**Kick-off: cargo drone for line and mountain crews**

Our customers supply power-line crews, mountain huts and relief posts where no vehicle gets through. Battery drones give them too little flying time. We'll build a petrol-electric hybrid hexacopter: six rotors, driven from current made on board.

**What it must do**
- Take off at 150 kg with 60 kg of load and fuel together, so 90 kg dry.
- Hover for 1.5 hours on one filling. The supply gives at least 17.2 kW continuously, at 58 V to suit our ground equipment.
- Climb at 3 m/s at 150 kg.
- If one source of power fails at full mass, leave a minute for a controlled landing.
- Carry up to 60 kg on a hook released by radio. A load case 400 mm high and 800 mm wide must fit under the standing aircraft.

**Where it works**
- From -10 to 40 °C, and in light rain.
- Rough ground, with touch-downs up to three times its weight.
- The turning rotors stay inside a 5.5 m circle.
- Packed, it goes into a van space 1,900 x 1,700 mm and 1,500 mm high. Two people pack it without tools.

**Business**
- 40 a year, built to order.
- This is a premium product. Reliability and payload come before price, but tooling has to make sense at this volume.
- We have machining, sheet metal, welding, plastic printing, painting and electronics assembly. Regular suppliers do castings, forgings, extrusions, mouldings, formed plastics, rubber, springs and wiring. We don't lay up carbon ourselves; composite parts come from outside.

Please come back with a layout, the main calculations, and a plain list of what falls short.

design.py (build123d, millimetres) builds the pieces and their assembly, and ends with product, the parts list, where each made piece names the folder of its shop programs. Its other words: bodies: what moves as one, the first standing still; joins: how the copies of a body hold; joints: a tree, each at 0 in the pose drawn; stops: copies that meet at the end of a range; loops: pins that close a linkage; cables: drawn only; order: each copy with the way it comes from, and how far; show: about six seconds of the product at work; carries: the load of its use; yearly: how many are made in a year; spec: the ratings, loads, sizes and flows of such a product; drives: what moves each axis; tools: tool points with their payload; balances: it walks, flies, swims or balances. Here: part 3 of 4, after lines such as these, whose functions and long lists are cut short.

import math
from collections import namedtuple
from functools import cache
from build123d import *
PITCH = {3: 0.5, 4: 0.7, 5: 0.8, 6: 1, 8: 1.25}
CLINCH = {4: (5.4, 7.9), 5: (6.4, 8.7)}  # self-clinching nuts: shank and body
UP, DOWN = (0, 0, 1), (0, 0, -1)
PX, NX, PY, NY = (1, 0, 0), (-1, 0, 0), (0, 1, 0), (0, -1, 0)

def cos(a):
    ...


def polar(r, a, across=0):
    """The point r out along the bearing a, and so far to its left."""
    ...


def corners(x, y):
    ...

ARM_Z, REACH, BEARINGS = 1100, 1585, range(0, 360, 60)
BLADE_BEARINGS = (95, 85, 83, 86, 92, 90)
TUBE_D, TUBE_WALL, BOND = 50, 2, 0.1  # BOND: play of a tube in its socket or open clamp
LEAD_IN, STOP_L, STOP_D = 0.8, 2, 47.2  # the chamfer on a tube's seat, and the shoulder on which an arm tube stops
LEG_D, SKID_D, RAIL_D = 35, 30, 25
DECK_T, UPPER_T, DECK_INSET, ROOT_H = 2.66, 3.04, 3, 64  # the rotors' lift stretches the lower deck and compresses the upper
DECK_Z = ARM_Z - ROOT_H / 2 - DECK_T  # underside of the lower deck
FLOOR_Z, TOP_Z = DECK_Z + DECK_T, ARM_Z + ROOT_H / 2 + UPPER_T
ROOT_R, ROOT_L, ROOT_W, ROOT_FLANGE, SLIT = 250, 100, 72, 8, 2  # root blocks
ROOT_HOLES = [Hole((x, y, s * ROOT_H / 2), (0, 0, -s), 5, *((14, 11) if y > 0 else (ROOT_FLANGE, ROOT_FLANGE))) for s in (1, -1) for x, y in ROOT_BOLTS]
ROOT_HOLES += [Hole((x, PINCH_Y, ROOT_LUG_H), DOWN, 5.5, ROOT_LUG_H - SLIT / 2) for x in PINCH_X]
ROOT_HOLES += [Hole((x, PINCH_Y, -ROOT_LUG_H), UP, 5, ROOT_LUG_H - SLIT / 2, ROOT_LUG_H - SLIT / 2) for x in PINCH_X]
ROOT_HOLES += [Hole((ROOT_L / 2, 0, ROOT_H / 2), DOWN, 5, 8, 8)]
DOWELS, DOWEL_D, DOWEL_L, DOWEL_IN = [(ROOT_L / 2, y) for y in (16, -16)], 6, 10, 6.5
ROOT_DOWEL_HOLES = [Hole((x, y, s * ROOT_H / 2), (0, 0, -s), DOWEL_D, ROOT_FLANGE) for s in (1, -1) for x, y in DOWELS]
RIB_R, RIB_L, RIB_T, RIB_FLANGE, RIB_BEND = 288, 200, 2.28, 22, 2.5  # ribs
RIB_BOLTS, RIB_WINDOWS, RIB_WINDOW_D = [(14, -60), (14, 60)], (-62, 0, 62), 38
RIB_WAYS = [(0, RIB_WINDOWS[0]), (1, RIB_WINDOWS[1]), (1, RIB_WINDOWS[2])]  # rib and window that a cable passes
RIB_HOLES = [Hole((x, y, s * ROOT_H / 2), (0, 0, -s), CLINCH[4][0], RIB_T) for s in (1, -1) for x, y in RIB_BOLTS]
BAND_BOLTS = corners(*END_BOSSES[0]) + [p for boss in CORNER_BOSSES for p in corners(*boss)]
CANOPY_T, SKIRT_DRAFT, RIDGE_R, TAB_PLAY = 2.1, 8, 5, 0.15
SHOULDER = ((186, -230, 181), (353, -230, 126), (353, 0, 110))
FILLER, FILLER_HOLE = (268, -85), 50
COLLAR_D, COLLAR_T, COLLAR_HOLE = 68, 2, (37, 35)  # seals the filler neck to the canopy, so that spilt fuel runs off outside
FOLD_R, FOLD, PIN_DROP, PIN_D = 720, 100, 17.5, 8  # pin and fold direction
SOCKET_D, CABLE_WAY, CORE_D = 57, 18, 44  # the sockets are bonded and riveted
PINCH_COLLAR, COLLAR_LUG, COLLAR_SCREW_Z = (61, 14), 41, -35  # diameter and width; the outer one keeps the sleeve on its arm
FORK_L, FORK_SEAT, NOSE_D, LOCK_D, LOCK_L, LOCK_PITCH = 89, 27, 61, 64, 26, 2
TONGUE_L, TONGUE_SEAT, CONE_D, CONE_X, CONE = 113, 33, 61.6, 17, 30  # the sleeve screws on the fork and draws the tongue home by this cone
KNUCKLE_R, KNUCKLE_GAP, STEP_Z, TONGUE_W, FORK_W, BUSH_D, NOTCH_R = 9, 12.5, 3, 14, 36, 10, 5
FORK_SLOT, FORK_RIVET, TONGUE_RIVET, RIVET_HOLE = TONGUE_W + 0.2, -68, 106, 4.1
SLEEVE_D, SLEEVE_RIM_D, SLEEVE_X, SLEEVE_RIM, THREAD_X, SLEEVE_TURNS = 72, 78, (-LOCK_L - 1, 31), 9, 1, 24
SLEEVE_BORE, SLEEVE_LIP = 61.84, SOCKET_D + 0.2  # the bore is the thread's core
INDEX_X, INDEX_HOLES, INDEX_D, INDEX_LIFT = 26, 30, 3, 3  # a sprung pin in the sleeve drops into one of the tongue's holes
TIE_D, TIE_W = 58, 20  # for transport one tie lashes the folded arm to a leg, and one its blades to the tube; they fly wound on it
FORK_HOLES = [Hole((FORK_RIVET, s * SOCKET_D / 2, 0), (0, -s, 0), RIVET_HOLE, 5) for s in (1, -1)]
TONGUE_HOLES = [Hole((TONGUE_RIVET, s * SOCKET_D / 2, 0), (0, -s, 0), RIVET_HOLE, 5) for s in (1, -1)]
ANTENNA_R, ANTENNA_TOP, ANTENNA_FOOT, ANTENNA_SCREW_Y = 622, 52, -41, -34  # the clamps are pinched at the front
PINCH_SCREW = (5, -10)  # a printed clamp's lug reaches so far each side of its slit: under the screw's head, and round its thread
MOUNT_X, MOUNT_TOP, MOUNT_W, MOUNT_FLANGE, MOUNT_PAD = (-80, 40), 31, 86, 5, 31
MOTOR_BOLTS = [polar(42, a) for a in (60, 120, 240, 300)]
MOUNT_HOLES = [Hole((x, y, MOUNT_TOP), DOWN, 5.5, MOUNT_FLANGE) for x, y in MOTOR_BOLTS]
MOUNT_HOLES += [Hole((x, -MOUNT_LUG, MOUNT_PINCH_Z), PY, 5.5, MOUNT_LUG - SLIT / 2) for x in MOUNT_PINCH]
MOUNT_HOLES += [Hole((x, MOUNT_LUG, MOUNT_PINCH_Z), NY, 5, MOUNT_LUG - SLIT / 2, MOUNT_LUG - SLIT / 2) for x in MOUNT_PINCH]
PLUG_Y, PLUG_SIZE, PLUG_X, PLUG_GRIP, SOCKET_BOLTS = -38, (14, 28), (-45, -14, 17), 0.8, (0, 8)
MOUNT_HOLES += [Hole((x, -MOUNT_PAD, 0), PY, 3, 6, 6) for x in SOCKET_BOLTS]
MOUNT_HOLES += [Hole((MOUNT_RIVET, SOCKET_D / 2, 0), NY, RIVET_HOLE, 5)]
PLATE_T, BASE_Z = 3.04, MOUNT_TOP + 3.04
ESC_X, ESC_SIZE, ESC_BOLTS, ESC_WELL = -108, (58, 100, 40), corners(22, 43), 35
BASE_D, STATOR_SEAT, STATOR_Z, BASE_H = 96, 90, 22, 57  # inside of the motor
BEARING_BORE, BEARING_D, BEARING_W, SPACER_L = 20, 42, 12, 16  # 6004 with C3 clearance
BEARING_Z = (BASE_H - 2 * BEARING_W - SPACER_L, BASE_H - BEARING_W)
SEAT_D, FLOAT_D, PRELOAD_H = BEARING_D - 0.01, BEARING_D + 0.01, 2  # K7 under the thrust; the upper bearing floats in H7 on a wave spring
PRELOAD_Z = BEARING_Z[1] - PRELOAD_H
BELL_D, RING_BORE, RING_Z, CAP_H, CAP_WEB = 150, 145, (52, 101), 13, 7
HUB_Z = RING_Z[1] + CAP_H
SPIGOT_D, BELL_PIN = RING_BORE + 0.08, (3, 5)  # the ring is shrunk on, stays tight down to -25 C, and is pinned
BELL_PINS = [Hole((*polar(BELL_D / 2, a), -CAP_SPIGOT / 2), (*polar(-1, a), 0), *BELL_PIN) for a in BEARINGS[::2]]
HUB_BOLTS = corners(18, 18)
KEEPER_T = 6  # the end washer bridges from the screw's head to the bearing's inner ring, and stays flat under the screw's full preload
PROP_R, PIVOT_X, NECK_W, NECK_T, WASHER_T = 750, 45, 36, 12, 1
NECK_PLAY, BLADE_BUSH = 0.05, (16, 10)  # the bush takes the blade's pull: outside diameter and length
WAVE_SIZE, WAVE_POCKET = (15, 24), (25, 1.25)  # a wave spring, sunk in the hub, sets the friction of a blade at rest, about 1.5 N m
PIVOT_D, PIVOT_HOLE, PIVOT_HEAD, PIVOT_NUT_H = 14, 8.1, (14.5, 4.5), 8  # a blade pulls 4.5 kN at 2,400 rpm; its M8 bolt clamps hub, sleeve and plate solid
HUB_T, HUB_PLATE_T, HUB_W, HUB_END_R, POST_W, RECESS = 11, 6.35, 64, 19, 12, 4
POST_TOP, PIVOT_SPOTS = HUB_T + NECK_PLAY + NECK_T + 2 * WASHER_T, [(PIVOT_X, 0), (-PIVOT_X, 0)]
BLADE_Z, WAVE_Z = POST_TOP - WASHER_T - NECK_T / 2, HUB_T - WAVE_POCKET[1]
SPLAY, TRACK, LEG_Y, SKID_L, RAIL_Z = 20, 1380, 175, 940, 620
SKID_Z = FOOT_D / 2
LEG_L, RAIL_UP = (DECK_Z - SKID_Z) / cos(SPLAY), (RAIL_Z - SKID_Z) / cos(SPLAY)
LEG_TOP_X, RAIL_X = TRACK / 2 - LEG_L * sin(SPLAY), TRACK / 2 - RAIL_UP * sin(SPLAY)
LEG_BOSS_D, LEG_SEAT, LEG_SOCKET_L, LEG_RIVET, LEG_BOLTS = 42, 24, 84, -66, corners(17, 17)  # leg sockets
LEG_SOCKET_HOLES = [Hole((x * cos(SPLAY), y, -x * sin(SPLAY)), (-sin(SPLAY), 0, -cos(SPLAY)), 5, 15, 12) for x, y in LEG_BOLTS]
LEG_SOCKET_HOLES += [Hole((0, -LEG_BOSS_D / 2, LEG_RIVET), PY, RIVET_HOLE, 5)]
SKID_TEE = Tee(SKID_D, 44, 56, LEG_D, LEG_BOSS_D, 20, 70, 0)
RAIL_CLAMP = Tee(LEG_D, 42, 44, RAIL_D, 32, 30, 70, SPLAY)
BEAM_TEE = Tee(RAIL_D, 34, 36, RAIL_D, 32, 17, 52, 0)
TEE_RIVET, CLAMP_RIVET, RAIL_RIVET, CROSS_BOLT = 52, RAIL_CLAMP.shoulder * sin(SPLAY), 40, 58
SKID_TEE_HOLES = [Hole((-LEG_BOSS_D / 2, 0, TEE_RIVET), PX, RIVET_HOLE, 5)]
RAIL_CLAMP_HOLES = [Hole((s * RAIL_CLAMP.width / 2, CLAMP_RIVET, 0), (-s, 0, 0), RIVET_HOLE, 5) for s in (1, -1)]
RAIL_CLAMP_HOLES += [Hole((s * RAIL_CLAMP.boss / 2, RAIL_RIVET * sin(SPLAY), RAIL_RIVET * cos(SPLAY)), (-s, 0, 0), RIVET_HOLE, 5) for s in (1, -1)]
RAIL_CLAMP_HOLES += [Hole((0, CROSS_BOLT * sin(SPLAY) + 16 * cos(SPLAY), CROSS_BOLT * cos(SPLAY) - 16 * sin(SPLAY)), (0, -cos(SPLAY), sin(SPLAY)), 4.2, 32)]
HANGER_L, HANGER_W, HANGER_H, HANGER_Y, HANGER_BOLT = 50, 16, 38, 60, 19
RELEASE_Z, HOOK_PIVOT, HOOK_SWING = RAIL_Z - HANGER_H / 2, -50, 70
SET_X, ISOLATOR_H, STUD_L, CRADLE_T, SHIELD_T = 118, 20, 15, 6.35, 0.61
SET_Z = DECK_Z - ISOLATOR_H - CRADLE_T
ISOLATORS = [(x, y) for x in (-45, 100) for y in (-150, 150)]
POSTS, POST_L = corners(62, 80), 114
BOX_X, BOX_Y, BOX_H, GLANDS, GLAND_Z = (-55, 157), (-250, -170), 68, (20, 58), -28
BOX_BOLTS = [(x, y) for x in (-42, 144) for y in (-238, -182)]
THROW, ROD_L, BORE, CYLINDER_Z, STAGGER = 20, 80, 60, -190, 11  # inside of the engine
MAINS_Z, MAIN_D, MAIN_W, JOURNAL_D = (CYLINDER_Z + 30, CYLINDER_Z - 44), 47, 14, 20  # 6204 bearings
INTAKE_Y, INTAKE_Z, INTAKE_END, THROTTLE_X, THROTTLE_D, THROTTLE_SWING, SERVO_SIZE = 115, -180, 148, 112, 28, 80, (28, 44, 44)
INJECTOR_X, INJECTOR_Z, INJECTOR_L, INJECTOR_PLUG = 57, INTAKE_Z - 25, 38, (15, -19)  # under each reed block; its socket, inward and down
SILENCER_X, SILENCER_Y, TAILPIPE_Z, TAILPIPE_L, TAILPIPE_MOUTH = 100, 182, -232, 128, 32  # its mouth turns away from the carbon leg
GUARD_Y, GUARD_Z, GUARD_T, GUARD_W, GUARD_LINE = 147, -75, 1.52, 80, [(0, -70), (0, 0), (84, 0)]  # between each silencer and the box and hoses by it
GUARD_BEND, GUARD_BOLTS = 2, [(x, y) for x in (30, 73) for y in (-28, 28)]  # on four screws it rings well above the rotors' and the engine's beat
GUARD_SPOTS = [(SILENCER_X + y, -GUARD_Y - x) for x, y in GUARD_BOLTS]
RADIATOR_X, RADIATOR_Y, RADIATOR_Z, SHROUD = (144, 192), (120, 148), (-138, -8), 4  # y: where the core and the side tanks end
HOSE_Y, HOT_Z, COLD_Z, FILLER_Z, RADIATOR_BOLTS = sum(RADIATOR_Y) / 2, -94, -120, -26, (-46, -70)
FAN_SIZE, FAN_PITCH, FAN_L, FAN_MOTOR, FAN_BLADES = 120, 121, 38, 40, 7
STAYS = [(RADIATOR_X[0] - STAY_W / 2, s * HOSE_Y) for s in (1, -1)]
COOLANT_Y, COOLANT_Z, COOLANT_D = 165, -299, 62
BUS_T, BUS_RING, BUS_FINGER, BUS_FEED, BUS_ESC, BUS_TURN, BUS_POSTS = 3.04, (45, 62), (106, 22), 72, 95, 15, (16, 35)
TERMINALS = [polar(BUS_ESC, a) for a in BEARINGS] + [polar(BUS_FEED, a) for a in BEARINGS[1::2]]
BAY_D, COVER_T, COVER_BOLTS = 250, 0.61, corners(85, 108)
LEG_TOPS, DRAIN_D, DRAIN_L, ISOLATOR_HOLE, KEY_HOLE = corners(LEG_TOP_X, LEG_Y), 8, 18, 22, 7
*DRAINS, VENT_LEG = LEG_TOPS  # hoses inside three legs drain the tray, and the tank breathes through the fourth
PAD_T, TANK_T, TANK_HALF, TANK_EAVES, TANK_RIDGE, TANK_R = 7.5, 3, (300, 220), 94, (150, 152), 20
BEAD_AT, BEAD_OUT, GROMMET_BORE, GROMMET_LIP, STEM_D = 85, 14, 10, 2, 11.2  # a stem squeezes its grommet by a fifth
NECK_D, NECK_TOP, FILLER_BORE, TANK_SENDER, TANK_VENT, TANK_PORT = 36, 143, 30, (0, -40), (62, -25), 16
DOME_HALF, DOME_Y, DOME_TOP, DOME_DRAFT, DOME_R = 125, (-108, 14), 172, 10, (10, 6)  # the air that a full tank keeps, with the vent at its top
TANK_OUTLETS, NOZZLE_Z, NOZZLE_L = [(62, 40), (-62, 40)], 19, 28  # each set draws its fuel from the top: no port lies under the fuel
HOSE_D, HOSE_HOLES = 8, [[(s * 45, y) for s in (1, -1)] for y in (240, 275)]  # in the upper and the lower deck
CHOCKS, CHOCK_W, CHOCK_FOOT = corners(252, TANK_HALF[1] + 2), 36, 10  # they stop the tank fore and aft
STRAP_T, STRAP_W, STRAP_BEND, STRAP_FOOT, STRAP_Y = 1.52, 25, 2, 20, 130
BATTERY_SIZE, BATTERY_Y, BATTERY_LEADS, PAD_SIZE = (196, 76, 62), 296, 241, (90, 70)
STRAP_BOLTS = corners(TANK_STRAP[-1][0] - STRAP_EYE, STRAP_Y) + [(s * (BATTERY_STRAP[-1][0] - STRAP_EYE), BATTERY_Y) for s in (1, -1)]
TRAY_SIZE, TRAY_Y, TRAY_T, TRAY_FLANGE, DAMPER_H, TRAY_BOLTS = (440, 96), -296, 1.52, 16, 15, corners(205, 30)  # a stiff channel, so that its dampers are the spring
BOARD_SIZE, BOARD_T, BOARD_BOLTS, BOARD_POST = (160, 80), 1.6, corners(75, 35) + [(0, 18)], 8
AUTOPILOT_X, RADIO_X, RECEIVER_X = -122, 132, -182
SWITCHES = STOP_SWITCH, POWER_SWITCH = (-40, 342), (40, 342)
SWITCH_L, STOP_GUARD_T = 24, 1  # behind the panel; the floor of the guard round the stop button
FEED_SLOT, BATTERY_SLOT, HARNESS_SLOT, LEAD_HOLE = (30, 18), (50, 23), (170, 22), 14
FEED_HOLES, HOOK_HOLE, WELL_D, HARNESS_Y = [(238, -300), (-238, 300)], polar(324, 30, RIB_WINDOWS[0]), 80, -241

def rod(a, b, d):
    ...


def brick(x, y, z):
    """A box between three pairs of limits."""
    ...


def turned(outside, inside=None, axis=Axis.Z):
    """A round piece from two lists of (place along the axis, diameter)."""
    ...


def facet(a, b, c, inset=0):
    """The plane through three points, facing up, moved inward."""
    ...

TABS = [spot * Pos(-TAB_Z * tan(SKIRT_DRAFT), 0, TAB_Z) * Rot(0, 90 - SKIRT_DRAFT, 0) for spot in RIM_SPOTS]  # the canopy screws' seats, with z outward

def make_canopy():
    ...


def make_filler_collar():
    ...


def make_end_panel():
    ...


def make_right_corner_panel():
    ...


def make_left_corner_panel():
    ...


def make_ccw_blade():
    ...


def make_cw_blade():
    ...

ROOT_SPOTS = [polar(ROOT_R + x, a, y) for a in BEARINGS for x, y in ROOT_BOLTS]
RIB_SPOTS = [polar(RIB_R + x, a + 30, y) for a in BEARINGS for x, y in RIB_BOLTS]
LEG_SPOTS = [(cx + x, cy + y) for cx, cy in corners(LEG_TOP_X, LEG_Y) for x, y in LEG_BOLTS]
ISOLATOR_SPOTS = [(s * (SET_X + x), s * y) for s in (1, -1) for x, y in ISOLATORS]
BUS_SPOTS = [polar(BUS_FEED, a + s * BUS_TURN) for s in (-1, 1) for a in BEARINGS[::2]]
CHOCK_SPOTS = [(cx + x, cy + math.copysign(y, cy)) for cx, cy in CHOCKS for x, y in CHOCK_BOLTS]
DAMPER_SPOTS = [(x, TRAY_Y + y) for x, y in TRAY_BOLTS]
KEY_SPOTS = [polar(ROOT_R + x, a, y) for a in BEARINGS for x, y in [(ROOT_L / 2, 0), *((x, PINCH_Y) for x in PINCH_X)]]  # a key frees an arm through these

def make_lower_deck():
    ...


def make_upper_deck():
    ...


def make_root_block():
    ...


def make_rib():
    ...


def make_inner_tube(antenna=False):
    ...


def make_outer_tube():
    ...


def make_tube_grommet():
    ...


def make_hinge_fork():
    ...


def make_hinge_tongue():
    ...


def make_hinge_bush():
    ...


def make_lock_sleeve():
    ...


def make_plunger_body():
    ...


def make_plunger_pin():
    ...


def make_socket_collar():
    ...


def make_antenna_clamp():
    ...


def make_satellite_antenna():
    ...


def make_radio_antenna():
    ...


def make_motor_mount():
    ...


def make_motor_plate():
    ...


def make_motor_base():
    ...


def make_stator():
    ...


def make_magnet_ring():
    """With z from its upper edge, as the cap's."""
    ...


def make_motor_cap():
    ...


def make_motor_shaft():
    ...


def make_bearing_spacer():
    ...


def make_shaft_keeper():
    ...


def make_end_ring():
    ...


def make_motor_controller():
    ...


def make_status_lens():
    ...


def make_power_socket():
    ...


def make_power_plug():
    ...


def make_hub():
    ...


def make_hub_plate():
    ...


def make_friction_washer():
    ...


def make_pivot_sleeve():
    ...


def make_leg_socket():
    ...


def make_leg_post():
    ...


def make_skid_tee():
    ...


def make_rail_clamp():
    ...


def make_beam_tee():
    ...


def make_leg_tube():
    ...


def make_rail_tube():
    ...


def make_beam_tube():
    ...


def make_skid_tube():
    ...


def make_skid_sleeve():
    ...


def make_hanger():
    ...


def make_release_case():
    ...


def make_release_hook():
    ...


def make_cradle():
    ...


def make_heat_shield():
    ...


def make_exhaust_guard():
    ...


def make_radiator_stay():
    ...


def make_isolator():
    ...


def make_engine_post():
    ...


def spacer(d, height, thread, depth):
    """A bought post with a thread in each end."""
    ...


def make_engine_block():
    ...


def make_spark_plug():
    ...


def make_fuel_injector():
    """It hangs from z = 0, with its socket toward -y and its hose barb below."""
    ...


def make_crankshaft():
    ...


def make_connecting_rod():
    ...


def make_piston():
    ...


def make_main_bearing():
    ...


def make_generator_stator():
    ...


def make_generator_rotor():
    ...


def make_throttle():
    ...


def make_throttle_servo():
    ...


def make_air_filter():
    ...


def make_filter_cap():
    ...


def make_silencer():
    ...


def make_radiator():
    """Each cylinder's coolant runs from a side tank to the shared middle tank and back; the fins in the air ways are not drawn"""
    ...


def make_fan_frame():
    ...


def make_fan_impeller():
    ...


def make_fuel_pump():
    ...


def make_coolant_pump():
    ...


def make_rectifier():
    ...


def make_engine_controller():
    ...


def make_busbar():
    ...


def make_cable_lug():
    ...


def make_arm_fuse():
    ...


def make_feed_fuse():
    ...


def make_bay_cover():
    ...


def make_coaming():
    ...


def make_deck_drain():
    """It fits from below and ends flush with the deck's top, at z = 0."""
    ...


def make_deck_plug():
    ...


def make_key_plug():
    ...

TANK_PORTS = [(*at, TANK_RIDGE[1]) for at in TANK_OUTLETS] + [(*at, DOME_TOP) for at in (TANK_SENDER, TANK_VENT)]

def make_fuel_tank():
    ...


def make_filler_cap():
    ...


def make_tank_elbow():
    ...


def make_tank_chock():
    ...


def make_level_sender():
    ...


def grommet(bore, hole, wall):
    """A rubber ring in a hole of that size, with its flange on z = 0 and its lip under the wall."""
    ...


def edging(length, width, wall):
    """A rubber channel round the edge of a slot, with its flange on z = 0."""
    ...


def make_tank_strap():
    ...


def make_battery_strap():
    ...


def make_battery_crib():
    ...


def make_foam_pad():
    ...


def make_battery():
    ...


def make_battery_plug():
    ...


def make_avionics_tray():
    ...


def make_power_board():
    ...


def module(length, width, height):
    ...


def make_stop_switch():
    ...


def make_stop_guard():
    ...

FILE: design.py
@cache
def make_power_switch():
    return turned([(-SWITCH_L, 14), (-16, 14), (-16, 16), (0, 16), (0, 20), (2, 20), (2, 13), (3, 13)])


@cache
def make_autopilot():
    return module(72, 54, 22)


@cache
def make_satellite_receiver():
    return module(28, 50, 14)


@cache
def make_radio():
    with BuildPart() as p:
        add(module(72, 70, 20))
        add(brick((-20, 20), (-20, 20), (20, 30)))  # fan
        add(turned([(23, 37), (31, 37)], [(23, 16), (31, 16)]), mode=Mode.SUBTRACT)
    return p.part


# ---------------------------------------------------------------- standard parts

def headed(outline, key, top, depth):
    with BuildPart(mode=Mode.PRIVATE) as p:
        add(turned(outline))
        with BuildSketch(Plane.XY.offset(top)):
            RegularPolygon(key / 2, 6, major_radius=False)
        extrude(amount=-depth, mode=Mode.SUBTRACT)
    return p.part


@cache
def cap_screw(d, length):
    head, key = {3: (5.5, 2.5), 4: (7, 3), 5: (8.5, 4), 6: (10, 5), 8: (13, 6)}[d]
    return headed([(-length, d), (0, d), (0, head), (0.9 * d, head), (d, 0.9 * head)], key, d, 0.55 * d)


@cache
def button_screw(d, length):
    head, key = {3: (5.7, 2), 4: (7.6, 2.5), 5: (9.5, 3), 8: (14, 5)}[d]
    return headed([(-length, d), (0, d), (0, head), (0.2 * d, 0.9 * head), (0.55 * d, 0.45 * head)], key, 0.55 * d, 0.35 * d)


@cache
def set_screw(d, length):
    return headed([(-length, d), (0, d)], d / 2, 0, 3)


@cache
def tapping_screw(d, length):
    return turned([(-length, 0.2 * d), (0.8 * d - length, d), (0, d), (0, 1.9 * d), (0.48 * d, 1.9 * d), (0.83 * d, 1.27 * d)])


@cache
def lock_nut(d):
    key, hexagon, collar, height = {4: (7, 3.2, 6.6, 5), 8: (13, 6.8, 12.2, 9.2)}[d]
    with BuildPart() as p:
        with BuildSketch():
            RegularPolygon(key / 2, 6, major_radius=False)
        extrude(amount=hexagon)
        add(rod((0, 0, hexagon), (0, 0, height), collar))
        add(rod((0, 0, 0), (0, 0, height), d), mode=Mode.SUBTRACT)
    return p.part


@cache
def make_pivot_nut():
    with BuildPart() as p:
        with BuildSketch():
            RegularPolygon(5, 6, major_radius=False)
        extrude(amount=PIVOT_NUT_H)
        add(turned([(0, 16), (1, 16), (2, 10)]))
        add(rod((0, 0, 0), (0, 0, PIVOT_NUT_H), 8), mode=Mode.SUBTRACT)
    return p.part


@cache
def dowel(d, length):
    return turned([(0, 0.8 * d), (0.1 * d, d), (length - 0.1 * d, d), (length, 0.8 * d)])


@cache
def spring_pin(d, length):
    """Slotted, to ISO 8752, as it sits in its hole."""
    with BuildPart() as p:
        add(turned([(0, 0.9 * d), (0.15 * d, d), (length - 0.15 * d, d), (length, 0.9 * d)], [(0, 0.6 * d), (length, 0.6 * d)]))
        add(brick((0, d), (-0.05 * d, 0.05 * d), (0, length)), mode=Mode.SUBTRACT)
    return p.part


@cache
def rivet(grip=5.9):
    """Set blind, through a socket and the wall of its tube."""
    return turned([(-grip - 3, 4), (-grip - 1.6, 5.6), (-grip, 5.6), (-grip, 4), (0, 4), (0, 8), (0.9, 6), (1.3, 3)], [(-grip - 3, 2.2), (1.3, 2.2)])


@cache
def ring(bore, d, low, high):
    return turned([(low, d), (high, d)], [(low, bore), (high, bore)])


@cache
def clinch_nut(d):
    shank, body = CLINCH[d]
    return turned([(-0.9, shank), (0, shank), (0, body), (2, body)], [(-0.9, d), (2, d)])


@cache
def gland():
    return turned([(-8, 16), (0, 16), (0, 21), (3.5, 21), (3.5, 15.2), (5.5, 15.2), (5.5, 21.2), (19, 21.2), (25, 15.2)], [(-8, 8), (25, 8)])


@cache
def switch_nut():
    with BuildPart() as p:
        with BuildSketch():
            RegularPolygon(12, 6, major_radius=False)
            Circle(8, mode=Mode.SUBTRACT)
        extrude(amount=8)
    return p.part

# ---------------------------------------------------------------- where things stand

def facing(at, way):
    """A place whose z points that way."""
    return Plane(at, z_dir=way).location


def within(frames, places):
    return [frame * place for frame in frames for place in places]


def level(spots, z, way=UP):
    return [facing((x, y, z), way) for x, y in spots]


def mouths(holes):
    return [facing(h.at, -Vector(h.along)) for h in holes]


def copies(piece, frames, *places):
    return [place * piece for place in within(frames, places or [Pos()])]


ARMS = [Rot(0, 0, a) * Pos(0, 0, ARM_Z) for a in BEARINGS]
ROOTS, FOLDS, PODS = (within(ARMS, [Pos(r, 0, 0)]) for r in (ROOT_R, FOLD_R, REACH))
BASES, ESCS = within(PODS, [Pos(0, 0, BASE_Z)]), within(PODS, [Pos(ESC_X, 0, BASE_Z)])
HUBS = [pod * Pos(0, 0, HUB_Z) * Rot(0, 0, a) for pod, a in zip(PODS, BLADE_BEARINGS)]
PIVOTS = [Rot(0, 0, a) * Pos(PIVOT_X, 0, BLADE_Z) for a in (0, 180)]
KEEPER_Z = BEARING_Z[0] - KEEPER_T
ANTENNAS = [Pos(s * ANTENNA_R, 0, ARM_Z) for s in (1, -1)]
RIBS = [Rot(0, 0, a + 30) * Pos(RIB_R, 0, ARM_Z) for a in BEARINGS]
LEGS = [Rot(0, 0, a) * Pos(TRACK / 2, y * cos(a), SKID_Z) * Rot(0, -SPLAY, 0) for y in (-LEG_Y, LEG_Y) for a in (0, 180)]
CLAMPS = within(LEGS, [Plane((0, 0, RAIL_UP), x_dir=NY, z_dir=NX).location])
LEG_RIVETS = [place for leg, clamp in zip(LEGS, CLAMPS)
              for place in (leg * mouths(SKID_TEE_HOLES)[0], leg * Pos(0, 0, LEG_L) * mouths(LEG_SOCKET_HOLES)[-1], *within([clamp], mouths(RAIL_CLAMP_HOLES[:4])))]
RAILS = [Pos(0, y, RAIL_Z) for y in (-LEG_Y, LEG_Y)]
CROSS_SPOTS = [(s * (RAIL_X - CROSS_BOLT), y) for y in (-LEG_Y, LEG_Y) for s in (1, -1)]
SKIDS = [Pos(s * TRACK / 2, 0, SKID_Z) for s in (1, -1)]
RELEASE = Pos(0, 0, RELEASE_Z)
SETS = [Rot(0, 0, a) * Pos(SET_X, 0, SET_Z) for a in (0, 180)]
CYLINDERS = [Pos(0, 0, CYLINDER_Z - s * STAGGER) * Rot(0, 0, 90 - 90 * s) for s in (-1, 1)]
INTAKES = [facing((INTAKE_END, y, INTAKE_Z), PX) for y in (-INTAKE_Y, INTAKE_Y)]
GUARDS = [Pos(SILENCER_X, s * GUARD_Y, GUARD_Z) * Rot(0, 0, 90 * s) for s in (-1, 1)]
FANS = [facing((RADIATOR_X[1] + SHROUD, s * FAN_PITCH / 2, sum(RADIATOR_Z) / 2), PX) for s in (-1, 1)]
BUSBARS = [Rot(0, 0, s * BUS_TURN) * Pos(0, 0, FLOOR_Z + h) for s, h in zip((-1, 1), BUS_POSTS)]  # plus, minus
LUGS = [Rot(0, 0, a) * Pos(BUS_ESC, 0, BUS_T) for a in BEARINGS] + [Rot(0, 0, a) * Pos(BUS_FEED, 0, BUS_T) * Rot(0, 0, 180) for a in BEARINGS[1::2]]
DECK, TANK, BATTERY = Pos(0, 0, TOP_Z), Pos(0, 0, TOP_Z + PAD_T), Pos(0, BATTERY_Y, TOP_Z + STRAP_T + PAD_T)
TRAY = Pos(0, TRAY_Y, TOP_Z + DAMPER_H + TRAY_T)
BOARD = TRAY * Pos(0, 0, BOARD_POST)
PAD_SPOTS = corners(150, STRAP_Y) + [(175, 0), (-175, 0)]
OUTLETS = [TANK * Pos(x, y, TANK_RIDGE[1]) * Rot(0, 0, a) for (x, y), a in zip(TANK_OUTLETS, (0, 180))]
PLUNGERS = within(FOLDS, [facing((INDEX_X, SOCKET_D / 2, 0), PY)])
SOCKET_COLLARS = within(FOLDS, [Pos(x, 0, 0) for x in (FORK_RIVET, TONGUE_RIVET)])
SLOPE = facet(*SHOULDER, CANOPY_T + COLLAR_T / 2)
COLLAR = DECK * Plane(SLOPE.intersect(Axis((*FILLER, 0), UP)), x_dir=Vector(UP).project_to_plane(SLOPE) - Vector().project_to_plane(SLOPE), z_dir=SLOPE.z_dir).offset(-COLLAR_T / 2).location

if __name__ == "__main__":
    assembly = Compound(children=[
        Pos(0, 0, DECK_Z) * make_lower_deck(),  # Lower deck-1
        Pos(0, 0, TOP_Z - UPPER_T) * make_upper_deck(),  # Upper deck-1
        *copies(make_root_block(), ROOTS),  # Root block
        *copies(spring_pin(DOWEL_D, DOWEL_L), ROOTS, *(place * Pos(0, 0, -DOWEL_IN) for place in mouths(ROOT_DOWEL_HOLES))),  # Root dowel
        *copies(make_rib(), RIBS),  # Rib
        *copies(cap_screw(5, 12), level(ROOT_SPOTS, DECK_Z, DOWN) + level(ROOT_SPOTS, TOP_Z)),  # Deck screw
        *copies(clinch_nut(4), RIBS, *(facing(Vector(h.at) + Vector(h.along) * RIB_T, h.along) for h in RIB_HOLES)),  # Rib nut
        *copies(button_screw(4, 10), level(RIB_SPOTS, DECK_Z, DOWN) + [Pos(x, y, TOP_Z + STRAP_T * (y > RIB_R)) for x, y in RIB_SPOTS]),  # Rib screw
        *copies(cap_screw(5, 20), ROOTS, *mouths(ROOT_HOLES[8:10])),  # Root pinch screw
        *copies(set_screw(5, 10), ROOTS, Pos(ROOT_L / 2, 0, ROOT_H / 2)),  # Locating screw
        *copies(make_end_panel(), [Rot(0, 0, a) * Pos(0, 0, DECK_Z) for a in (0, 180)]),  # End panel
        *copies(make_right_corner_panel(), [Rot(0, 0, a) * Pos(0, 0, DECK_Z) for a in (0, 180)]),  # Right corner panel
        *copies(make_left_corner_panel(), [Rot(0, 0, a) * Pos(0, 0, DECK_Z) for a in (0, 180)]),  # Left corner panel
        *copies(tapping_screw(3.5, 16), level(BAND_BOLTS, TOP_Z)),  # Panel screw
        *copies(ring(4, 5, -5, 0), within([DECK], TABS), Pos(0, 0, -CANOPY_T - TAB_PLAY)),  # Canopy insert
        DECK * make_canopy(),  # Canopy-1
        COLLAR * make_filler_collar(),  # Filler collar-1
        *copies(button_screw(4, 8), [DECK], *TABS),  # Canopy screw

        *copies(make_inner_tube(True), ARMS[::3]),  # Side inner tube
        *copies(make_inner_tube(), ARMS[1:3] + ARMS[4:]),  # Inner tube
        *copies(make_tube_grommet(), ROOTS),  # Tube grommet
        *copies(make_hinge_fork(), FOLDS),  # Hinge fork
        *copies(make_hinge_tongue(), FOLDS),  # Hinge tongue
        *copies(make_hinge_bush(), FOLDS, facing((0, -TONGUE_W / 2, -PIN_DROP), PY)),  # Hinge bush
        *copies(dowel(PIN_D, FORK_W), FOLDS, facing((0, -FORK_W / 2, -PIN_DROP), PY)),  # Hinge pin
        *copies(make_lock_sleeve(), FOLDS),  # Lock sleeve
        *copies(make_plunger_body(), PLUNGERS),  # Plunger body
        *copies(make_plunger_pin(), PLUNGERS),  # Plunger pin
        *copies(make_socket_collar(), SOCKET_COLLARS),  # Socket collar
        *copies(tapping_screw(2.9, 13), SOCKET_COLLARS, facing((0, PINCH_SCREW[0], COLLAR_SCREW_Z), PY)),  # Collar screw
        *copies(make_outer_tube(), ARMS),  # Outer tube
        *copies(ring(TUBE_D, TIE_D, 0, TIE_W), ARMS, facing((FOLD_R + TONGUE_L + 3, 0, 0), PX), facing((REACH + ESC_X - ESC_SIZE[0] / 2 - 3, 0, 0), NX)),  # Transport tie
        *copies(rivet(), FOLDS, *mouths(FORK_HOLES + TONGUE_HOLES), Pos(REACH - FOLD_R, 0, 0) * mouths(MOUNT_HOLES)[-1]),  # Arm rivet
        *copies(make_antenna_clamp(), ANTENNAS),  # Antenna clamp
        *copies(tapping_screw(2.9, 13), ANTENNAS, Pos(0, ANTENNA_SCREW_Y, PINCH_SCREW[0])),  # Antenna clamp screw
        *copies(ring(5, 6, -7, 0), ANTENNAS, Pos(0, 0, ANTENNA_TOP), facing((0, 0, ANTENNA_FOOT), DOWN)),  # Antenna insert
        *copies(make_satellite_antenna(), ANTENNAS, Pos(0, 0, ANTENNA_TOP)),  # Satellite antenna
        *copies(make_radio_antenna(), ANTENNAS, facing((0, 0, ANTENNA_FOOT), DOWN)),  # Radio antenna

        *copies(make_motor_mount(), PODS),  # Motor mount
        *copies(cap_screw(5, 20), PODS, *mouths(MOUNT_HOLES[4:7])),  # Mount pinch screw
        *copies(make_motor_plate(), PODS, Pos(0, 0, MOUNT_TOP)),  # Motor plate
        *copies(make_motor_base(), BASES),  # Motor base
        *copies(cap_screw(5, 18), PODS, *level(MOTOR_BOLTS, MOUNT_TOP - MOUNT_FLANGE, DOWN)),  # Motor screw
        *copies(make_stator(), BASES, Pos(0, 0, STATOR_Z)),  # Stator
        *copies(make_magnet_ring(), HUBS, Pos(0, 0, -CAP_H)),  # Magnet ring
        *copies(ring(27.06, BEARING_D, 0, BEARING_W), BASES, *(Pos(0, 0, z) for z in BEARING_Z)),  # Bearing outer ring
        *copies(ring(BEARING_BORE, 27, 0, BEARING_W), BASES, *(Pos(0, 0, z) for z in BEARING_Z)),  # Bearing inner ring
        *copies(ring(34, BEARING_D - 0.5, 0, PRELOAD_H), BASES, Pos(0, 0, PRELOAD_Z)),  # Preload washer
        *copies(make_bearing_spacer(), BASES, *(Pos(0, 0, z + BEARING_W) for z in BEARING_Z)),  # Bearing spacer
        *copies(make_motor_cap(), HUBS, Pos(0, 0, -CAP_H)),  # Motor cap
        *copies(spring_pin(*BELL_PIN), HUBS, *(Pos(0, 0, -CAP_H) * facing(h.at, h.along) for h in BELL_PINS)),  # Bell pin
        *copies(make_motor_shaft(), HUBS),  # Motor shaft
        *copies(make_shaft_keeper(), BASES, Pos(0, 0, KEEPER_Z)),  # Shaft keeper
        *copies(cap_screw(6, 16), BASES, facing((0, 0, KEEPER_Z), DOWN)),  # Shaft screw
        *copies(make_motor_controller(), ESCS),  # Motor controller
        *copies(make_status_lens(), ESCS),  # Status lens
        *copies(button_screw(4, 10), ESCS, *level(ESC_BOLTS, -PLATE_T, DOWN)),  # Controller screw
        *copies(make_power_socket(), PODS, Pos(0, PLUG_Y, 0)),  # Power socket
        *copies(make_power_plug(), PODS, Pos(0, PLUG_Y, 0)),  # Power plug
        *copies(button_screw(3, 18), PODS, *(facing((x, PLUG_Y - PLUG_SIZE[0] / 2 + PLUG_GRIP, 0), NY) for x in SOCKET_BOLTS)),  # Socket screw
        *copies(make_end_ring(), PODS, facing((MOUNT_X[1], 0, 0), PX)),  # End ring

        *copies(make_hub(), HUBS[::2]),  # Blue hub
        *copies(make_hub(), HUBS[1::2]),  # Red hub
        *copies(make_hub_plate(), HUBS[::2], Pos(0, 0, POST_TOP)),  # Blue hub plate
        *copies(make_hub_plate(), HUBS[1::2], Pos(0, 0, POST_TOP)),  # Red hub plate
        *copies(cap_screw(5, 40), HUBS, *level(HUB_BOLTS, POST_TOP + HUB_PLATE_T)),  # Hub screw
        *copies(make_ccw_blade(), HUBS[::2], *PIVOTS),  # Anticlockwise blade
        *copies(make_cw_blade(), HUBS[1::2], *PIVOTS),  # Clockwise blade
        *copies(ring(PIVOT_D, BLADE_BUSH[0], -BLADE_BUSH[1] / 2, BLADE_BUSH[1] / 2), HUBS, *PIVOTS),  # Blade bush
        *copies(make_friction_washer(), HUBS, *level(PIVOT_SPOTS, HUB_T + NECK_PLAY), *level(PIVOT_SPOTS, BLADE_Z + NECK_T / 2)),  # Friction washer
        *copies(ring(*WAVE_SIZE, 0, WAVE_POCKET[1] + NECK_PLAY), HUBS, *level(PIVOT_SPOTS, WAVE_Z)),  # Wave washer
        *copies(make_pivot_sleeve(), HUBS, *level(PIVOT_SPOTS, WAVE_Z)),  # Pivot sleeve
        *copies(button_screw(8, 40), HUBS, *level(PIVOT_SPOTS, PIVOT_HEAD[1], DOWN)),  # Pivot bolt
        *copies(make_pivot_nut(), HUBS, *level(PIVOT_SPOTS, POST_TOP + HUB_PLATE_T)),  # Pivot nut

        *copies(make_leg_tube(), LEGS),  # Leg tube
        *copies(make_leg_socket(), LEGS, Pos(0, 0, LEG_L)),  # Leg socket
        *copies(make_leg_post(), level(LEG_SPOTS, FLOOR_Z)),  # Leg post
        *copies(cap_screw(5, 80), level(LEG_SPOTS, TOP_Z)),  # Leg bolt
        *copies(make_skid_tee(), LEGS),  # Skid tee
        *copies(make_rail_clamp(), CLAMPS),  # Rail clamp
        *copies(rivet(), LEG_RIVETS),  # Leg rivet
        *copies(make_rail_tube(), RAILS),  # Rail tube
        *copies(cap_screw(4, 40), level(CROSS_SPOTS, RAIL_Z + RAIL_CLAMP.boss / 2)),  # Cross bolt
        *copies(lock_nut(4), level(CROSS_SPOTS, RAIL_Z - RAIL_CLAMP.boss / 2, DOWN)),  # Cross nut
        *copies(make_beam_tee(), [rail * Plane((0, 0, 0), x_dir=UP, z_dir=way).location for rail, way in zip(RAILS, (PY, NY))]),  # Beam tee
        Pos(0, 0, RAIL_Z) * make_beam_tube(),  # Beam tube-1
        *copies(make_skid_tube(), SKIDS),  # Skid tube
        *copies(make_skid_sleeve(), SKIDS, facing((0, -SKID_L / 2, 0), PY), facing((0, SKID_L / 2, 0), NY)),  # Skid sleeve
        *copies(make_hanger(), [Pos(0, y, RAIL_Z) for y in (-HANGER_Y, HANGER_Y)]),  # Hanger
        *copies(cap_screw(5, 45), level(corners(HANGER_BOLT, HANGER_Y), RAIL_Z + HANGER_H / 2)),  # Hanger screw
        RELEASE * make_release_case(),  # Release case-1
        RELEASE * Pos(0, 0, HOOK_PIVOT) * make_release_hook(),  # Release hook-1

        *copies(make_cradle(), SETS),  # Cradle
        *copies(make_heat_shield(), SETS, Pos(0, 0, CRADLE_T)),  # Heat shield
        *copies(make_isolator(), SETS, *level(ISOLATORS, CRADLE_T)),  # Isolator
        *copies(cap_screw(8, 14), SETS, *level(ISOLATORS, 0, DOWN)),  # Cradle screw
        *copies(lock_nut(8), level(ISOLATOR_SPOTS, FLOOR_Z)),  # Isolator nut

        *copies(make_engine_post(), SETS, *level(POSTS, -POST_L)),  # Engine post
        *copies(cap_screw(8, 130), SETS, *level(POSTS, CRADLE_T + SHIELD_T)),  # Engine bolt
        *copies(make_engine_block(), SETS),  # Engine block
        *copies(make_main_bearing(), SETS, *(Pos(0, 0, z) for z in MAINS_Z)),  # Main bearing
        *copies(make_crankshaft(), SETS),  # Crankshaft
        *copies(make_connecting_rod(), within(SETS, CYLINDERS), Pos(0, THROW, 0)),  # Connecting rod
        *copies(make_piston(), within(SETS, CYLINDERS), Pos(0, THROW + ROD_L, 0)),  # Piston
        *copies(make_spark_plug(), within(SETS, CYLINDERS), Pos(), Rot(0, 180, 0)),  # Spark plug
        *copies(make_fuel_injector(), SETS, *(Pos(INJECTOR_X, s * INTAKE_Y, INJECTOR_Z) * Rot(0, 0, 90 - 90 * s) for s in (-1, 1))),  # Fuel injector
        *copies(make_generator_stator(), SETS),  # Generator stator
        *copies(make_generator_rotor(), SETS),  # Generator rotor
        *copies(make_throttle_servo(), SETS, Pos(THROTTLE_X, 0, INTAKE_Z)),  # Throttle servo
        *copies(make_throttle(), SETS, Pos(THROTTLE_X, 0, INTAKE_Z)),  # Throttle
        *copies(make_air_filter(), SETS, *INTAKES),  # Air filter
        *copies(make_filter_cap(), SETS, *INTAKES),  # Filter cap
        *copies(make_silencer(), SETS),  # Silencer
        *copies(make_exhaust_guard(), SETS, *GUARDS),  # Exhaust guard
        *copies(button_screw(4, 8), within(SETS, GUARDS), *level(GUARD_BOLTS, 0, DOWN)),  # Guard screw
        *copies(make_radiator(), SETS),  # Radiator
        *copies(make_fan_frame(), SETS, *FANS),  # Fan frame
        *copies(make_fan_impeller(), SETS, *FANS),  # Fan impeller
        *copies(make_radiator_stay(), SETS, *(Pos(x, y, 0) for x, y in STAYS)),  # Radiator stay
        *copies(cap_screw(6, 16), SETS, *level(STAYS, CRADLE_T)),  # Stay screw
        *copies(cap_screw(5, 60), SETS, *(facing((RADIATOR_X[1], y, z), PX) for _, y in STAYS for z in RADIATOR_BOLTS)),  # Radiator screw
        *copies(make_fuel_pump(), SETS),  # Fuel pump
        *copies(make_coolant_pump(), SETS, Pos(0, -COOLANT_Y, 0), Pos(0, COOLANT_Y, 0)),  # Coolant pump
        *copies(make_rectifier(), SETS),  # Rectifier
        *copies(make_engine_controller(), SETS),  # Engine controller
        *copies(cap_screw(6, 16), SETS, *level([(x, s * y) for s in (1, -1) for x, y in BOX_BOLTS], CRADLE_T)),  # Box screw
        *copies(gland(), SETS, *(facing((x, s * BOX_Y[0], GLAND_Z), (0, -s, 0)) for s in (1, -1) for x in GLANDS)),  # Gland

        Pos(0, 0, FLOOR_Z) * grommet(WELL_D - 7, WELL_D, DECK_T),  # Well grommet-1
        *copies(grommet(6, LEAD_HOLE, DECK_T), level([HOOK_HOLE], FLOOR_Z)),  # Lead grommet
        *copies(grommet(RIB_WINDOW_D - 7, RIB_WINDOW_D, RIB_T), [RIBS[k] * facing((0, y, 0), NX) for k, y in RIB_WAYS]),  # Rib grommet
        *copies(grommet(HOSE_D, LEAD_HOLE, UPPER_T), level([*HOSE_HOLES[0], VENT_LEG], TOP_Z) + level(HOSE_HOLES[1] + LEG_TOPS, FLOOR_Z)),  # Hose grommet
        *copies(edging(*FEED_SLOT, DECK_T), [Pos(x, y, FLOOR_Z) for x, y in FEED_HOLES]),  # Lower feed edging
        *copies(edging(*FEED_SLOT, UPPER_T), [Pos(x, y, TOP_Z) for x, y in FEED_HOLES]),  # Upper feed edging
        Pos(0, BATTERY_LEADS, FLOOR_Z) * edging(*BATTERY_SLOT, DECK_T),  # Lower battery edging-1
        Pos(0, BATTERY_LEADS, TOP_Z) * edging(*BATTERY_SLOT, UPPER_T),  # Upper battery edging-1
        Pos(0, HARNESS_Y, TOP_Z) * edging(*HARNESS_SLOT, UPPER_T),  # Harness edging-1
        *copies(make_busbar(), BUSBARS),  # Busbar
        *copies(spacer(14, BUS_POSTS[0], 4, 6.5), level(BUS_SPOTS[:3], FLOOR_Z)),  # Short insulator
        *copies(spacer(14, BUS_POSTS[1], 4, 9), level(BUS_SPOTS[3:], FLOOR_Z)),  # Tall insulator
        *copies(clinch_nut(5), BUSBARS, *level(TERMINALS, 0, DOWN)),  # Terminal nut
        *copies(make_arm_fuse(), BUSBARS[:1], *LUGS[:len(ARMS)]),  # Arm fuse
        *copies(make_feed_fuse(), BUSBARS[:1], *LUGS[-len(SETS):]),  # Feed fuse
        *copies(make_cable_lug(), [BUSBARS[0] * LUGS[len(ARMS)], *within(BUSBARS[1:], LUGS)]),  # Cable lug
        *copies(button_screw(4, 8), level(BUS_SPOTS, DECK_Z, DOWN) + within(BUSBARS, level([polar(BUS_FEED, a) for a in BEARINGS[::2]], BUS_T))),  # Insulator screw
        *copies(button_screw(5, 8), within(BUSBARS, LUGS), Pos(0, 0, 2)),  # Terminal screw
        DECK * make_bay_cover(),  # Bay cover-1
        *copies(button_screw(5, 8), level(COVER_BOLTS, TOP_Z + COVER_T)),  # Cover screw
        DECK * make_coaming(),  # Coaming-1
        *copies(make_deck_drain(), level(DRAINS, TOP_Z)),  # Deck drain
        *copies(make_deck_plug(), level(ISOLATOR_SPOTS, TOP_Z)),  # Deck plug
        *copies(make_key_plug(), level(KEY_SPOTS, TOP_Z)),  # Key plug
        facing((*STOP_SWITCH, DECK_Z), DOWN) * make_stop_guard(),  # Stop guard-1
        facing((*STOP_SWITCH, DECK_Z - STOP_GUARD_T), DOWN) * make_stop_switch(),  # Stop switch-1
        facing((*POWER_SWITCH, DECK_Z), DOWN) * make_power_switch(),  # Power switch-1
        *copies(switch_nut(), level(SWITCHES, FLOOR_Z)),  # Switch nut
        *copies(make_foam_pad(), [Pos(x, y, TOP_Z) for x, y in PAD_SPOTS] + [BATTERY * Pos(0, 0, -PAD_T)]),  # Foam pad
        DECK * Pos(0, BATTERY_Y, 0) * Rot(0, 0, 90) * make_battery_crib(),  # Battery crib-1
        TANK * make_fuel_tank(),  # Fuel tank-1
        TANK * Pos(*FILLER, NECK_TOP) * make_filler_cap(),  # Filler cap-1
        *copies(grommet(GROMMET_BORE, TANK_PORT, TANK_T), [TANK], *(Pos(at) for at in TANK_PORTS)),  # Tank grommet
        TANK * Pos(*TANK_VENT, DOME_TOP) * Rot(0, 0, -90) * make_tank_elbow(),  # Tank vent-1
        *copies(make_tank_elbow(), OUTLETS),  # Tank outlet
        TANK * Pos(*TANK_SENDER, DOME_TOP) * make_level_sender(),  # Level sender-1
        *copies(make_tank_strap(), [DECK], Pos(0, STRAP_Y, 0), Pos(0, -STRAP_Y, 0)),  # Tank strap
        *copies(make_tank_chock(), [DECK * Pos(x, y, 0) * Rot(0, 0, 180 * (y < 0)) for x, y in CHOCKS]),  # Tank chock
        *copies(cap_screw(5, 16), level(CHOCK_SPOTS, TOP_Z + CHOCK_FOOT)),  # Chock screw
        BATTERY * make_battery(),  # Battery-1
        BATTERY * Pos(0, BATTERY_LEADS - BATTERY_Y, 40 - PLUG_X[1]) * Plane((0, 0, 0), x_dir=UP, z_dir=PX).location * make_battery_plug(),  # Battery plug-1
        DECK * Pos(0, BATTERY_Y, 0) * make_battery_strap(),  # Battery strap-1
        *copies(clinch_nut(5), level(STRAP_BOLTS, TOP_Z - UPPER_T, DOWN)),  # Strap nut
        *copies(clinch_nut(5), level(COVER_BOLTS + CHOCK_SPOTS, TOP_Z - UPPER_T, DOWN)),  # Deck nut
        *copies(button_screw(5, 8), level(STRAP_BOLTS, TOP_Z + STRAP_T)),  # Strap screw
        *copies(spacer(15, DAMPER_H, 4, 6), level(DAMPER_SPOTS, TOP_Z)),  # Tray damper
        *copies(button_screw(4, 8), level(DAMPER_SPOTS, TOP_Z - UPPER_T, DOWN)),  # Damper screw
        TRAY * Pos(0, 0, -TRAY_T) * Rot(0, 0, 90) * make_avionics_tray(),  # Avionics tray-1
        *copies(button_screw(4, 6), [TRAY], *level(TRAY_BOLTS, 0)),  # Tray screw
        *copies(spacer(5.5, BOARD_POST, 3, BOARD_POST / 2), [TRAY], *level(BOARD_BOLTS, 0)),  # Board post
        BOARD * make_power_board(),  # Power board-1
        *copies(button_screw(3, 5), within([TRAY], level(BOARD_BOLTS, -TRAY_T, DOWN)) + within([BOARD], level(BOARD_BOLTS, BOARD_T))),  # Board screw
        TRAY * Pos(AUTOPILOT_X, 0, 0) * make_autopilot(),  # Autopilot-1
        TRAY * Pos(RADIO_X, 0, 0) * make_radio(),  # Radio-1
        TRAY * Pos(RECEIVER_X, 0, 0) * make_satellite_receiver(),  # Satellite receiver-1
    ])


# ---------------------------------------------------------------- the product

def some(name, first, count=1):
    return [f"{name}-{i}" for i in range(first, first + count)]


def of(name, k, count=1):
    """The copies that belong to arm, leg or set k, counted from 0."""
    return some(name, k * count + 1, count)


def point(frame, x=0, y=0, z=0):
    return [round(v, 3) for v in (frame * Pos(x, y, z)).position]


def heading(frame, way):
    return [round(v, 6) for v in (frame * Pos(*way)).position - frame.position]


def put(names, way=None, travel=60, frame=Pos()):
    return {"put": names, "from": heading(frame, way), "travel": travel} if way else {"put": names}


def made(folder, material, finish, **more):
    return {"folder": folder, "material": material, "finish": finish, **more}


def bought(name, finish, material, grams, **more):
    return {"bought": name, "finish": finish, "material": material, "grams": grams, **more}


def tapped(d, spots, z, depth):
    return [{"male": False, "d": d, "pitch": PITCH[d], "from": [x, y, z], "to": [x, y, z + depth]} for x, y in spots]


def both_ends(d, height, depth):
    return tapped(d, [(0, 0)], 0, depth) + tapped(d, [(0, 0)], height, -depth)


def carbon(d, length):
    return bought(f"carbon fibre tube {d} x {d - 2 * TUBE_WALL}, {length:.0f} long", "#17181a plastic", "carbon fibre", round(1.55e-3 * math.pi * (d - TUBE_WALL) * TUBE_WALL * length))


AL6061, AL7075, AL5052, STAINLESS = "aluminium 6061-T6", "aluminium 7075-T6", "aluminium 5052-H32", "stainless steel 303"
BLACK, RED, BLUE = (f"{colour} anodised aluminium" for colour in ("#18191b", "#c8101e", "#1d4f96"))
DARK, PALE = "#2b2d2f plastic", "#e6e4da paint"
MOTOR = "frameless outrunner motor 138 x 32, 45 rpm/V, 58 V, 19 N m"
ENGINE = "opposed-twin two-stroke generator set 226 cc, 11 kW, 58 V, with starter motor, throttle servo, two injectors and pumps for coolant and fuel"
COOLER = "twin-circuit radiator 240 x 130 x 72 with expansion room, pressure cap and two guarded fans 120 x 38, each with a brushless motor 58 V 96 W"
PLUNGER, RIVET = "spring-loaded index plunger M6, pin 3, lift 3", "blind rivet 4 x 10 to ISO 15983, A2"
ESC, PLUG, HOOK = "field-oriented motor controller 80 V 200 A, with isolated PWM, run input and CAN, IPX6", "keyed anti-spark power plug 150 A", "servo cargo release 100 kg, 12 V"
STUD = [{"male": True, "d": 5, "pitch": PITCH[5], "from": [0, 0, 0], "to": [0, 0, -6]}]
SWITCH_BUSH = [{"male": True, "d": 16, "pitch": 1, "from": [0, 0, 0], "to": [0, 0, -16]}]
LOCK = {"d": LOCK_D, "pitch": LOCK_PITCH}
BLACKENED = ("Motor screw", "Controller screw", "Shaft screw", "Root pinch screw", "Locating screw", "Collar screw")


def box_threads(s):
    glands = [{"male": False, "d": 16, "pitch": 1.5, "from": [x, s * BOX_Y[0], GLAND_Z], "to": [x, s * (BOX_Y[0] + 10), GLAND_Z]} for x in GLANDS]
    return tapped(6, [(x, s * y) for x, y in BOX_BOLTS], 0, -12) + tapped(4, [(x, s * y) for x, y in GUARD_SPOTS], GUARD_Z + GUARD_T, 10 - GUARD_T) + glands


PIECES = {
    "Lower deck": made("lower_deck", AL6061, BLACK),
    "Upper deck": made("upper_deck", AL6061, BLACK),
    "Root block": made("root_block", AL6061, BLACK),
    "Rib": made("rib", AL5052, "aluminium"),
    "End panel": made("end_panel", "PA12", "#202123 plastic"),
    "Right corner panel": made("right_corner_panel", "PA12", "#202123 plastic"),
    "Left corner panel": made("left_corner_panel", "PA12", "#202123 plastic"),
    "Canopy": made("canopy", "ASA", "#e60a14 paint"),
    "Filler collar": made("filler_collar", "rubber NBR", "black rubber"),
    "Hinge fork": made("hinge_fork", AL7075, BLACK, threads=[{"male": True, **LOCK, "from": [-LOCK_L, 0, 0], "to": [0, 0, 0]}]),
    "Hinge tongue": made("hinge_tongue", AL7075, BLACK),
    "Hinge bush": made("hinge_bush", "phosphor bronze", "bronze"),
    "Lock sleeve": made("lock_sleeve", AL7075, BLACK, threads=[{"male": False, **LOCK, "from": [SLEEVE_X[0], 0, 0], "to": [THREAD_X, 0, 0]},
                                                            {"male": False, "d": 6, "pitch": PITCH[6], "from": [INDEX_X, SLEEVE_D / 2, 0], "to": [INDEX_X, SLEEVE_LIP / 2, 0]}]),
    "Antenna clamp": made("antenna_clamp", "PA12", "#202123 plastic"),
    "Socket collar": made("socket_collar", "PA12", "#202123 plastic"),
    "Motor mount": made("motor_mount", AL6061, BLACK),
    "Motor plate": made("motor_plate", AL6061, BLACK),
    "Motor base": made("motor_base", AL6061, BLACK),
    "Motor cap": made("motor_cap", AL6061, BLACK),
    "Motor shaft": made("motor_shaft", STAINLESS, "stainless steel"),
    "Bearing spacer": made("bearing_spacer", STAINLESS, "stainless steel"),
    "Shaft keeper": made("shaft_keeper", STAINLESS, "stainless steel"),
    "End ring": made("end_ring", "PA12", "#6d757a plastic"),
    "Blue hub": made("hub", AL7075, BLUE),
    "Red hub": made("hub", AL7075, RED),
    "Blue hub plate": made("hub_plate", AL7075, BLUE),
    "Red hub plate": made("hub_plate", AL7075, RED),
    "Friction washer": made("friction_washer", "acetal (POM)", "#8a8c88 plastic"),
    "Pivot sleeve": made("pivot_sleeve", STAINLESS, "stainless steel"),
    "Leg socket": made("leg_socket", AL6061, BLACK),
    "Leg post": made("leg_post", AL6061, "aluminium"),
    "Skid tee": made("skid_tee", AL6061, BLACK),
    "Rail clamp": made("rail_clamp", AL6061, BLACK),
    "Beam tee": made("beam_tee", AL6061, BLACK),
    "Skid sleeve": made("skid_sleeve", "rubber EPDM", "#222426 rubber"),
    "Hanger": made("hanger", AL6061, "aluminium"),
    "Cradle": made("cradle", AL6061, "aluminium"),
    "Heat shield": made("heat_shield", AL5052, "aluminium"),
    "Exhaust guard": made("exhaust_guard", AL5052, "aluminium"),
    "Engine post": made("engine_post", AL6061, "aluminium"),
    "Radiator stay": made("radiator_stay", AL6061, "aluminium"),
    "Bay cover": made("bay_cover", AL5052, "aluminium"),
    "Busbar": made("busbar", "copper", "tin"),
    "Fuel tank": made("fuel_tank", "HDPE", "#e8e6dc plastic"),
    "Tank chock": made("tank_chock", "PA12", "#202123 plastic"),
    "Battery strap": made("battery_strap", AL5052, "aluminium"),
    "Battery crib": made("battery_crib", AL5052, "aluminium"),
    "Foam pad": made("foam_pad", "foam", "black foam"),
    "Avionics tray": made("avionics_tray", AL5052, "aluminium"),
    "Power board": made("power_board", "FR4", "green"),

    "Side inner tube": carbon(TUBE_D, FOLD_R - FORK_SEAT - ROOT_R - STOP_L),
    "Inner tube": carbon(TUBE_D, FOLD_R - FORK_SEAT - ROOT_R - STOP_L),
    "Outer tube": carbon(TUBE_D, REACH + MOUNT_X[1] - STOP_L - FOLD_R - TONGUE_SEAT),
    "Leg tube": carbon(LEG_D, LEG_L - LEG_SEAT - SKID_TEE.shoulder),
    "Rail tube": carbon(RAIL_D, 2 * (RAIL_X - RAIL_CLAMP.shoulder)),
    "Beam tube": carbon(RAIL_D, 2 * (LEG_Y - BEAM_TEE.shoulder)),
    "Skid tube": carbon(SKID_D, SKID_L),
    "Anticlockwise blade": bought("folding carbon propeller blade 59 x 28 inch, CCW", "#1d1f21 plastic", "carbon fibre", 240),
    "Clockwise blade": bought("folding carbon propeller blade 59 x 28 inch, CW", "#1d1f21 plastic", "carbon fibre", 240),
    "Hinge pin": bought("hardened stainless dowel pin 8 m6 x 36 to ISO 8734", "stainless steel", "stainless steel 420", 14),
    "Root dowel": bought("slotted spring pin 6 x 10 to ISO 8752", "stainless steel", "stainless spring steel 301", 1.4),
    "Bell pin": bought("slotted spring pin 3 x 5 to ISO 8752", "blackened steel", "spring steel", 0.2),
    "Plunger body": bought(PLUNGER, "blackened steel", "stainless steel", 1.5, threads=[{"male": True, "d": 6, "pitch": PITCH[6], "from": [0, 0, 0.4], "to": [0, 0, 9]}]),
    "Plunger pin": bought(PLUNGER, "blackened steel", "stainless steel", 3),
    "Transport tie": bought("hook-and-loop tie 20 x 1000", "#17181a fabric", "fabric", 9),
    "Arm rivet": bought(RIVET, "stainless steel", "stainless steel", 1.3, set=True),
    "Leg rivet": bought(RIVET, "stainless steel", "stainless steel", 1.3, set=True),
    "Pivot nut": bought("all-metal flanged lock nut M8, 10 across flats", "stainless steel", "stainless steel", 4, threads=tapped(8, [(0, 0)], 0, PIVOT_NUT_H)),
    "Wave washer": bought("nested wave spring washer 24 x 15, 2.5 high when free, 350 N at 1.3", "stainless steel", "spring steel", 2),
    "Blade bush": bought("wrapped plain bush 14 x 16 x 10 to ISO 3547, bronze lined with PTFE", "bronze", "phosphor bronze", 4),
    "Preload washer": bought("bearing preload wave washer 41.5 x 34, 3 high when free, 100 N at 2", "steel", "spring steel", 3),
    "Stator": bought(MOTOR, "copper", "electrical steel", 1470),
    "Magnet ring": bought(MOTOR, "#18191b paint", "steel", 680),
    "Bearing outer ring": {"bought": "BEARING 6004"},
    "Bearing inner ring": {"bought": "BEARING 6004"},
    "Motor controller": bought(ESC, BLACK, "aluminium", 380, threads=tapped(4, ESC_BOLTS, 0, 9)),
    "Status lens": bought(ESC, "#c9cdc8 plastic", "PC", 5),
    "Power socket": bought(PLUG, "#f08a12 plastic", "PA6", 14),
    "Power plug": bought(PLUG, "#f08a12 plastic", "PA6", 16),
    "Battery plug": bought("battery plug, keyed and anti-spark, 200 A", "#f08a12 plastic", "PA6", 26),
    "Satellite antenna": bought("helical satellite antenna", DARK, "ASA", 25, threads=STUD),
    "Radio antenna": bought("whip antenna 2.4 GHz", DARK, "TPE", 12, threads=STUD),
    "Release case": bought(HOOK, "#b9b7aa paint", "aluminium", 520, threads=tapped(5, corners(HANGER_BOLT, HANGER_Y), 0, -8)),
    "Release hook": bought(HOOK, "stainless steel", "stainless steel", 100),
    "Engine block": bought(ENGINE, PALE, "aluminium", 4700, threads=tapped(8, POSTS, -POST_L, -10)),
    "Main bearing": bought(ENGINE, "steel", "bearing steel", 105),
    "Crankshaft": bought(ENGINE, "steel", "steel", 980),
    "Connecting rod": bought(ENGINE, "steel", "steel", 90),
    "Piston": bought(ENGINE, "aluminium", "aluminium", 170),
    "Spark plug": bought(ENGINE, "#55574e plastic", "steel", 35),
    "Fuel injector": bought(ENGINE, DARK, "stainless steel", 30),
    "Generator stator": bought(ENGINE, "copper", "electrical steel", 2050),
    "Generator rotor": bought(ENGINE, "blackened steel", "steel", 1100),
    "Throttle servo": bought(ENGINE, DARK, "aluminium", 80),
    "Throttle": bought(ENGINE, "brass", "brass", 70),
    "Air filter": bought(ENGINE, "#35373a plastic", "felt", 60),
    "Filter cap": bought(ENGINE, "aluminium", "aluminium", 12),
    "Silencer": bought(ENGINE, "stainless steel", "stainless steel", 750),
    "Fuel pump": bought(ENGINE, "aluminium", "aluminium", 190),
    "Radiator": bought(COOLER, BLACK, "aluminium", 1300),
    "Fan frame": bought(COOLER, DARK, "PBT-GF30", 270),
    "Fan impeller": bought(COOLER, DARK, "PBT-GF30", 110),
    "Coolant pump": bought(ENGINE, DARK, "PA6-GF30", 70),
    "Rectifier": bought("active rectifier and starter 58 V 200 A", PALE, "aluminium", 850, threads=box_threads(1)),
    "Engine controller": bought("engine controller with ignition and injection, isolated run input and CAN", PALE, "aluminium", 520, threads=box_threads(-1)),
    "Gland": {"bought": "GLAND M16", "finish": "black plastic"},
    "Isolator": bought("tear-proof rubber isolator 30 x 20 with interlocked ends, M8 female and M8 x 15 stud on a hexagon", "#d8d8d2 rubber", "rubber NBR", 38,
                       threads=tapped(8, [(0, 0)], 0, 9) + [{"male": True, "d": 8, "pitch": PITCH[8], "from": [0, 0, ISOLATOR_H], "to": [0, 0, ISOLATOR_H + STUD_L]}]),
    "Tray damper": bought("highly damped silicone isolator 15 x 15, 10 N/mm, M4 female at both ends", "black rubber", "silicone", 5, threads=both_ends(4, DAMPER_H, 6)),
    "Short insulator": bought("busbar insulator M4 x 16", "#a02a1c plastic", "bakelite", 5, threads=both_ends(4, BUS_POSTS[0], 6.5)),
    "Tall insulator": bought("busbar insulator M4 x 35", "#a02a1c plastic", "bakelite", 11, threads=both_ends(4, BUS_POSTS[1], 9)),
    "Board post": bought("spacer M3 x 8, tapped through", "brass", "brass", 1, threads=tapped(3, [(0, 0)], 0, BOARD_POST)),
    "Cable lug": bought("crimp lug M5, 10 to 25 mm2", "tin", "copper", 6),
    "Arm fuse": bought("sealed cable limiter fuse 100 A 80 V, M5 eye to 10 mm2 crimp", "#e6e4da plastic", "copper", 16),
    "Feed fuse": bought("sealed cable limiter fuse 250 A 80 V, fast, M5 eye to 25 mm2 crimp", "#e6e4da plastic", "copper", 20),
    "Tank strap": bought("webbing strap 25 with cam buckle and steel end plates", "#17181a fabric", "polyester webbing", 70),
    "Filler cap": bought("expanding fuel cap for a 30 bore, with cam lever", "black rubber", "rubber NBR", 35),
    "Tank grommet": bought("fuel tank grommet 10 x 16", "black rubber", "rubber NBR", 2),
    "Well grommet": bought("cable grommet for an 80 hole", "black rubber", "rubber EPDM", 12),
    "Tank outlet": bought("barbed tank elbow for 5 mm hose, with anti-siphon valve, flop tube and weighted felt filter", "brass", "brass", 45),
    "Tank vent": bought("barbed tank vent elbow with float and roll-over valve", "brass", "brass", 30),
    "Tube grommet": bought("cable grommet for a 46 bore", "black rubber", "rubber EPDM", 6),
    "Lead grommet": bought("cable grommet 6 x 14", "black rubber", "rubber NBR", 2),
    "Hose grommet": bought("hose grommet 8 x 14", "black rubber", "rubber NBR", 2),
    "Rib grommet": bought("cable grommet for a 38 hole", "black rubber", "rubber NBR", 4),
    "Deck plug": bought("blanking grommet for a 22 hole", "black rubber", "rubber NBR", 3),
    "Key plug": bought("blanking plug for a 7 hole", "black rubber", "rubber NBR", 0.3),
    "Deck drain": bought("flush drain for an 8 hole, barbed for 5 mm hose", "aluminium", "aluminium", 2),
    "Coaming": bought("closed-cell NBR sealing strip 5 x 10, 2300 long", "black rubber", "rubber NBR", 25),
